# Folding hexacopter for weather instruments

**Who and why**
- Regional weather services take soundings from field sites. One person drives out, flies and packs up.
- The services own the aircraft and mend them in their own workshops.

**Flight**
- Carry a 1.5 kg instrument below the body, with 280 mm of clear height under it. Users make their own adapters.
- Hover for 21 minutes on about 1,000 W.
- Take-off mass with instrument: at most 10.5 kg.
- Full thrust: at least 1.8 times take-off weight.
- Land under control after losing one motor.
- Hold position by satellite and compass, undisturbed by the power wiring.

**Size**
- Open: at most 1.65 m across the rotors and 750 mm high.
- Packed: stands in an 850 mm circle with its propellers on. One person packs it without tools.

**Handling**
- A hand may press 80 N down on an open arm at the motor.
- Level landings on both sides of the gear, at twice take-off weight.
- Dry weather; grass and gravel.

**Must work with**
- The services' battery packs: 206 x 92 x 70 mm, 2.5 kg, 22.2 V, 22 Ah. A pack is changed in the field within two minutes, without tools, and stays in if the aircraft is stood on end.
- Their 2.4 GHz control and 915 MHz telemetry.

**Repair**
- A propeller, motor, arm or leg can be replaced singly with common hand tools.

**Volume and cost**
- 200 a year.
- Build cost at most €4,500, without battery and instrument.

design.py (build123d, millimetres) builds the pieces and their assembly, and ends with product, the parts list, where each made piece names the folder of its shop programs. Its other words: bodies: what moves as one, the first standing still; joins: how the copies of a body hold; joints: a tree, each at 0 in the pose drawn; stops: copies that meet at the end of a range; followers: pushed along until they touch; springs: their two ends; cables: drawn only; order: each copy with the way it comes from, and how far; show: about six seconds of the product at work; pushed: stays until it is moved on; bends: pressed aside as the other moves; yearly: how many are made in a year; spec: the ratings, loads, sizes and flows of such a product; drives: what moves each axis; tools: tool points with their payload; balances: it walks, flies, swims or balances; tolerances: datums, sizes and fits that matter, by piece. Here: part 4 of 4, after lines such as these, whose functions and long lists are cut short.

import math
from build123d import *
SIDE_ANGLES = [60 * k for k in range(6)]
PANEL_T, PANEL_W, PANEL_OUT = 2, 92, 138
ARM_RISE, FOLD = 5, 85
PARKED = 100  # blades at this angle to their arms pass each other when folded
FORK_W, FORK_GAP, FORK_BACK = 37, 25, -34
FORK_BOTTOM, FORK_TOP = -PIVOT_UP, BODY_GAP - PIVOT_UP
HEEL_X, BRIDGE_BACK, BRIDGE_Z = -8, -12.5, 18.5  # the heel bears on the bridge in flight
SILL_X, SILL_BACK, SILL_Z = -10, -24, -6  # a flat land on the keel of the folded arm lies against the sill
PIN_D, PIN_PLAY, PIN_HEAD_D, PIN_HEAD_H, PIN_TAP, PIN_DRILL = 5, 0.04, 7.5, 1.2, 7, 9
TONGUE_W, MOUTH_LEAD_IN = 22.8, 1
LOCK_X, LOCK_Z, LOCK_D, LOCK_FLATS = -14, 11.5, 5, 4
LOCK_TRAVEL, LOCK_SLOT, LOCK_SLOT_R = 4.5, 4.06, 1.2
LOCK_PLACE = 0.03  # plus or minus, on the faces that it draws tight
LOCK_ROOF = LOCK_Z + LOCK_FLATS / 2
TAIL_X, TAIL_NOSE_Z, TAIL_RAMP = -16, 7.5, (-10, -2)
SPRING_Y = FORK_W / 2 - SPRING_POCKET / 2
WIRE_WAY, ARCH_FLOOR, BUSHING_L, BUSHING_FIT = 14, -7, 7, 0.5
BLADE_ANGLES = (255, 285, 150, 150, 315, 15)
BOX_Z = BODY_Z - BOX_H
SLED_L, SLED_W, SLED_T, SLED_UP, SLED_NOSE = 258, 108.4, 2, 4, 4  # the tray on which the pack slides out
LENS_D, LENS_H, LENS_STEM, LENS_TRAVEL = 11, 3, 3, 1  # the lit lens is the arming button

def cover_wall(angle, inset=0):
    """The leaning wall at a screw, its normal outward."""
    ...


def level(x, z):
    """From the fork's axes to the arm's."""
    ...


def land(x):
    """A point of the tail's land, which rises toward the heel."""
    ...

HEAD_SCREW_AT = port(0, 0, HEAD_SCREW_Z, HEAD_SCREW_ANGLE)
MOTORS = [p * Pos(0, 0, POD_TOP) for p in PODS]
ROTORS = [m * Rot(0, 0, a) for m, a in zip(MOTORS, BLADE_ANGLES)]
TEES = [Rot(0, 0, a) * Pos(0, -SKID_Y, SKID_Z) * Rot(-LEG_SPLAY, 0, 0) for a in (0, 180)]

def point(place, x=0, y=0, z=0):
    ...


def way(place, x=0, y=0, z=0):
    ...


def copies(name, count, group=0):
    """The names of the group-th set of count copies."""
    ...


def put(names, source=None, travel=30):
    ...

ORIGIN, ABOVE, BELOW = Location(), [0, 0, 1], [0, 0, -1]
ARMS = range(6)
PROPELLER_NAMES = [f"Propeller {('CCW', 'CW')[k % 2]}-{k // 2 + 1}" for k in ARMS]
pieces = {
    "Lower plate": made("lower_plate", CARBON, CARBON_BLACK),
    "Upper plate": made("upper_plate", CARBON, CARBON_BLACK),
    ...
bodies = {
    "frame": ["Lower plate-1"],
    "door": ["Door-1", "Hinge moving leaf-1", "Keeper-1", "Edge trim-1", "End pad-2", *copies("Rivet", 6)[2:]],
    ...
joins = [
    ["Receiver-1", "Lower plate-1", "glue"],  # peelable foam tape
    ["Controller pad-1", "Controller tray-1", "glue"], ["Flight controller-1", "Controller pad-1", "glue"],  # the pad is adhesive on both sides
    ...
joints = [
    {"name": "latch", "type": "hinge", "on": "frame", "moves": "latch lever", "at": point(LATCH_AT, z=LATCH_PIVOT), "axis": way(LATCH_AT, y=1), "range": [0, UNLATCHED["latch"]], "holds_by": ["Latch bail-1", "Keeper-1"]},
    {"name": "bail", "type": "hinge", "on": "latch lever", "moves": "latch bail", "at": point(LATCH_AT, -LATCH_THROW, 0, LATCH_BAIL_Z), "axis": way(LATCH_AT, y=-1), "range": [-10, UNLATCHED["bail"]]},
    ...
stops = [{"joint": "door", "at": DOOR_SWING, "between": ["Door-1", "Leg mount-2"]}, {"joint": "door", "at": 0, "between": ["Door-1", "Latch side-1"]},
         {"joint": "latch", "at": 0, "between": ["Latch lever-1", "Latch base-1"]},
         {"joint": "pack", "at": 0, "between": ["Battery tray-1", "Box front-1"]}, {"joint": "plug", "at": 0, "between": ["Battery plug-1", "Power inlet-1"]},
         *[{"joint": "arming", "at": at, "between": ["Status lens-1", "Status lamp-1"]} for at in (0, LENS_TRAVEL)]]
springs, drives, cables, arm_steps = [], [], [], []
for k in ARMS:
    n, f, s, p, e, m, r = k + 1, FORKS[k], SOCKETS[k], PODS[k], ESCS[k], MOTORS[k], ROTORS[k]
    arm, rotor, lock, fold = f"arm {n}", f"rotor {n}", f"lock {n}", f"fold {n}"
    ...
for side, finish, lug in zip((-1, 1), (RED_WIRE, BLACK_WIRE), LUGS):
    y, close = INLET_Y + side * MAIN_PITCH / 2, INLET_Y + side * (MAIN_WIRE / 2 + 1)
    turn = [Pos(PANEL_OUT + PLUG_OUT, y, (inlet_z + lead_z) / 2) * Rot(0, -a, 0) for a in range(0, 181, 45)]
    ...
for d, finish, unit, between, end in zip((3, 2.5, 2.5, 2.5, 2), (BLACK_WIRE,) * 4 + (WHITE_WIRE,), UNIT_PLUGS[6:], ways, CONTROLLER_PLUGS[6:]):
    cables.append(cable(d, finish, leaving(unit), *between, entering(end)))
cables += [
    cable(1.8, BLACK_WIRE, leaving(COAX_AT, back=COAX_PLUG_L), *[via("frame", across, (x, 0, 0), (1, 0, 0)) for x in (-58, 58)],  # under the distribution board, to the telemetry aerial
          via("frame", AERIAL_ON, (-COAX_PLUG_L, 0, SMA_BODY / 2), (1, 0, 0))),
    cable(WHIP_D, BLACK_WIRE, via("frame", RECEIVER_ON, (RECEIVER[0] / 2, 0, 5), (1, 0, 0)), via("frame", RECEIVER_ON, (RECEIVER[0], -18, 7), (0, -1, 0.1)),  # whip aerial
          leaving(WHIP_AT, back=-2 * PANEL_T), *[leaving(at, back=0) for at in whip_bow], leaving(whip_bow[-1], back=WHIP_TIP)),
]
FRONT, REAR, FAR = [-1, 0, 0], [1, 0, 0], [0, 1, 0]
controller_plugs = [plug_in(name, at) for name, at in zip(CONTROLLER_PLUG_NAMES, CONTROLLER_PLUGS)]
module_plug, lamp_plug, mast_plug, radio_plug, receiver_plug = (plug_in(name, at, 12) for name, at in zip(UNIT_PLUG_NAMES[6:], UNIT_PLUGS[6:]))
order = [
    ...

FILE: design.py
    {"group": "mast", "steps": [put("Head base-1"), put("Satellite receiver-1", ABOVE), put(copies("Compass screw", 2), BELOW), mast_plug, put("Radome-1", ABOVE, 45), put(copies("Radome screw", 4), BELOW),
                                put("Mast rod-1", BELOW), put("Head screw-1", way(HEAD_SCREW_AT, z=1)), put("Mast grommet-1", FRONT)]},
    put("@mast", ABOVE), put("Mast set screw-1", REAR),
    put("Controller pad-1", ABOVE), put("Flight controller-1", ABOVE), *controller_plugs,
    {"put": ["Cover-1"], "path": [[0, 0, 30], [0, 40, 0]]}, *[put(f"Cover screw-{k + 1}", way(cover_wall(a), z=1)) for k, a in enumerate(SIDE_ANGLES)],
    {"group": "door", "steps": [put("Door-1"), put("Edge trim-1", ABOVE), put("End pad-2", FRONT), put(["Keeper-1", "Hinge fixed leaf-1", "Hinge moving leaf-1"], REAR), put(copies("Rivet", 6)[2:], REAR)]},
    {"group": "box front", "steps": [put("Box front-1"), put("End pad-1", REAR)]},
    {"group": "floor", "steps": [put("Box floor-1"), put(copies("Tray rail", 2), ABOVE)]},
    put("@box front", BELOW, 100), put("Hinge side-1", BELOW, 100), put("Latch side-1", BELOW, 100), put("@door", REAR, 50), put(copies("Rivet", 2), FAR),
    {"put": ["Latch base-1", "Latch lever-1", "Latch bail-1"], "path": [[3, 0, 0], [0, -30, 0]]}, put(copies("Latch rivet", 2), FAR),
    put("@floor", BELOW), put(copies("Floor screw", 5), BELOW),
    *[step for n, t in enumerate(TEES, 1) for step in (
        {"group": f"leg tube {n}", "steps": [put(f"Leg-{n}"), put(f"Leg spigot-{n}", way(t, z=-1), 50)]},
        {"group": f"leg {n}", "steps": [put(f"Tee-{n}"), put(f"Skid-{n}", REAR, 260), put(f"Key screw-{4 * len(ARMS) + n}", way(t, y=1)),
                                        put(f"@leg tube {n}", way(t, z=1), 40), put([f"Tee screw-{n}", f"Tee lug screw-{n}"], way(t, y=-1)),
                                        put(f"Sleeve-{n}", REAR, 90), put(f"Skid plug-{n}", REAR), put(f"Red sleeve-{n}", FRONT, 90), put(f"Red skid plug-{n}", FRONT)]},
        put(f"@leg {n}", way(t, z=-1)), put(f"Leg bolt-{n}", way(t, x=1), 40), put(f"Leg nut-{n}", way(t, x=-1)))],
    put("Aerial-1", BELOW),
    *[put(names, way(ROTORS[k], z=1)) for k in ARMS for names in (PROPELLER_NAMES[k], f"Propeller cap-{k + 1}", copies("Propeller screw", 2, k))],
    {"group": "pack", "steps": [put("Battery tray-1"), put(copies("Battery strip", 2), ABOVE), put("Battery-1", ABOVE), {"put": copies("Battery strap", 2), "in_place": "threaded"}]},
    {**put("@pack", REAR, SLED_L + 10), "aside": {name: [30, 130, 0] for name in bodies["door"]}},  # through the open door
    put("Battery plug-1", REAR),
]


def spin(turns):
    """The rotors, each its own way, ending with the blades parked."""
    return {f"rotor {k + 1}": (PARKED - BLADE_ANGLES[k]) % 180 + (-1) ** k * 360 * turns for k in ARMS}


def all_six(joint, value):
    return {f"{joint} {k + 1}": value for k in ARMS}


product = {
    "name": "Folding carbon-arm hexacopter",
    "yearly": 200,
    "pieces": pieces,
    "bodies": bodies,
    "joins": joins,
    "joints": joints,
    "followers": [{"joint": "bail", "between": ["Latch bail-1", "Door-1"], "pushed": True}],  # it slides on the door's edge as the lever lifts, and a finger then flips it back
    "bends": [["Keeper-1", "Latch bail-1"]],  # the keeper gives 0.3 more as the lever passes dead centre
    "stops": stops,
    "springs": springs,
    "drives": drives,
    "tools": [{"on": "Box floor-1", "at": [0, 0, BOX_Z - PANEL_T], "payload_kg": 1.5}],
    "balances": True,
    "tolerances": {  # the four faces that the lock bar's wedge draws tight
        "Fork": {"general": "ISO 2768-mK", "datums": [[SILL_BACK, SPRING_Y, FORK_BOTTOM], [0, SPRING_Y, PIN_D / 2]],
                 "features": [{"at": at, "place": LOCK_PLACE} for at in ([LOCK_X, FORK_GAP / 2 + 1, LOCK_ROOF], [HEEL_X, 0, BRIDGE_Z + 3])]},
        "Socket": {"general": "ISO 2768-mK", "datums": [[0, WIRE_WAY / 2 + 1, PIN_D / 2], [LOCK_X, TONGUE_W / 2, TAIL_NOSE_Z]],
                   "features": [{"at": [x, WIRE_WAY / 2 + 1, z], "place": LOCK_PLACE} for x, z in (land(LOCK_X), level(HEEL_X, BRIDGE_Z + 3))]}},
    "cables": cables,
    "order": order,
    "show": [
        {"move": {"arming": LENS_TRAVEL}, "seconds": 0.1},
        {"move": {"arming": 0}, "light": True, "seconds": 0.2},
        {"move": spin(8), "seconds": 3, "steady": True},
        {"move": all_six("lock", LOCK_TRAVEL), "seconds": 0.3},
        {"move": all_six("fold", FOLD), "seconds": 1.2},
        {"move": all_six("fold", 0), "seconds": 1.2},
        {"move": all_six("lock", 0), "seconds": 0.3},
    ],
    "spec": {"grams": 6900, "volts": 22.2, "watts": 1000, "run_hours": 0.35,
             "loads": [{"on": "Pod-1", "newtons": 90, "way": way(MOTORS[0], z=1), "at": point(MOTORS[0])},  # about three times a rotor's full thrust
                       {"on": "Pod-1", "newtons": 80, "way": BELOW, "at": point(MOTORS[0])}]},  # a hand on the locked arm, until the aircraft tips
}
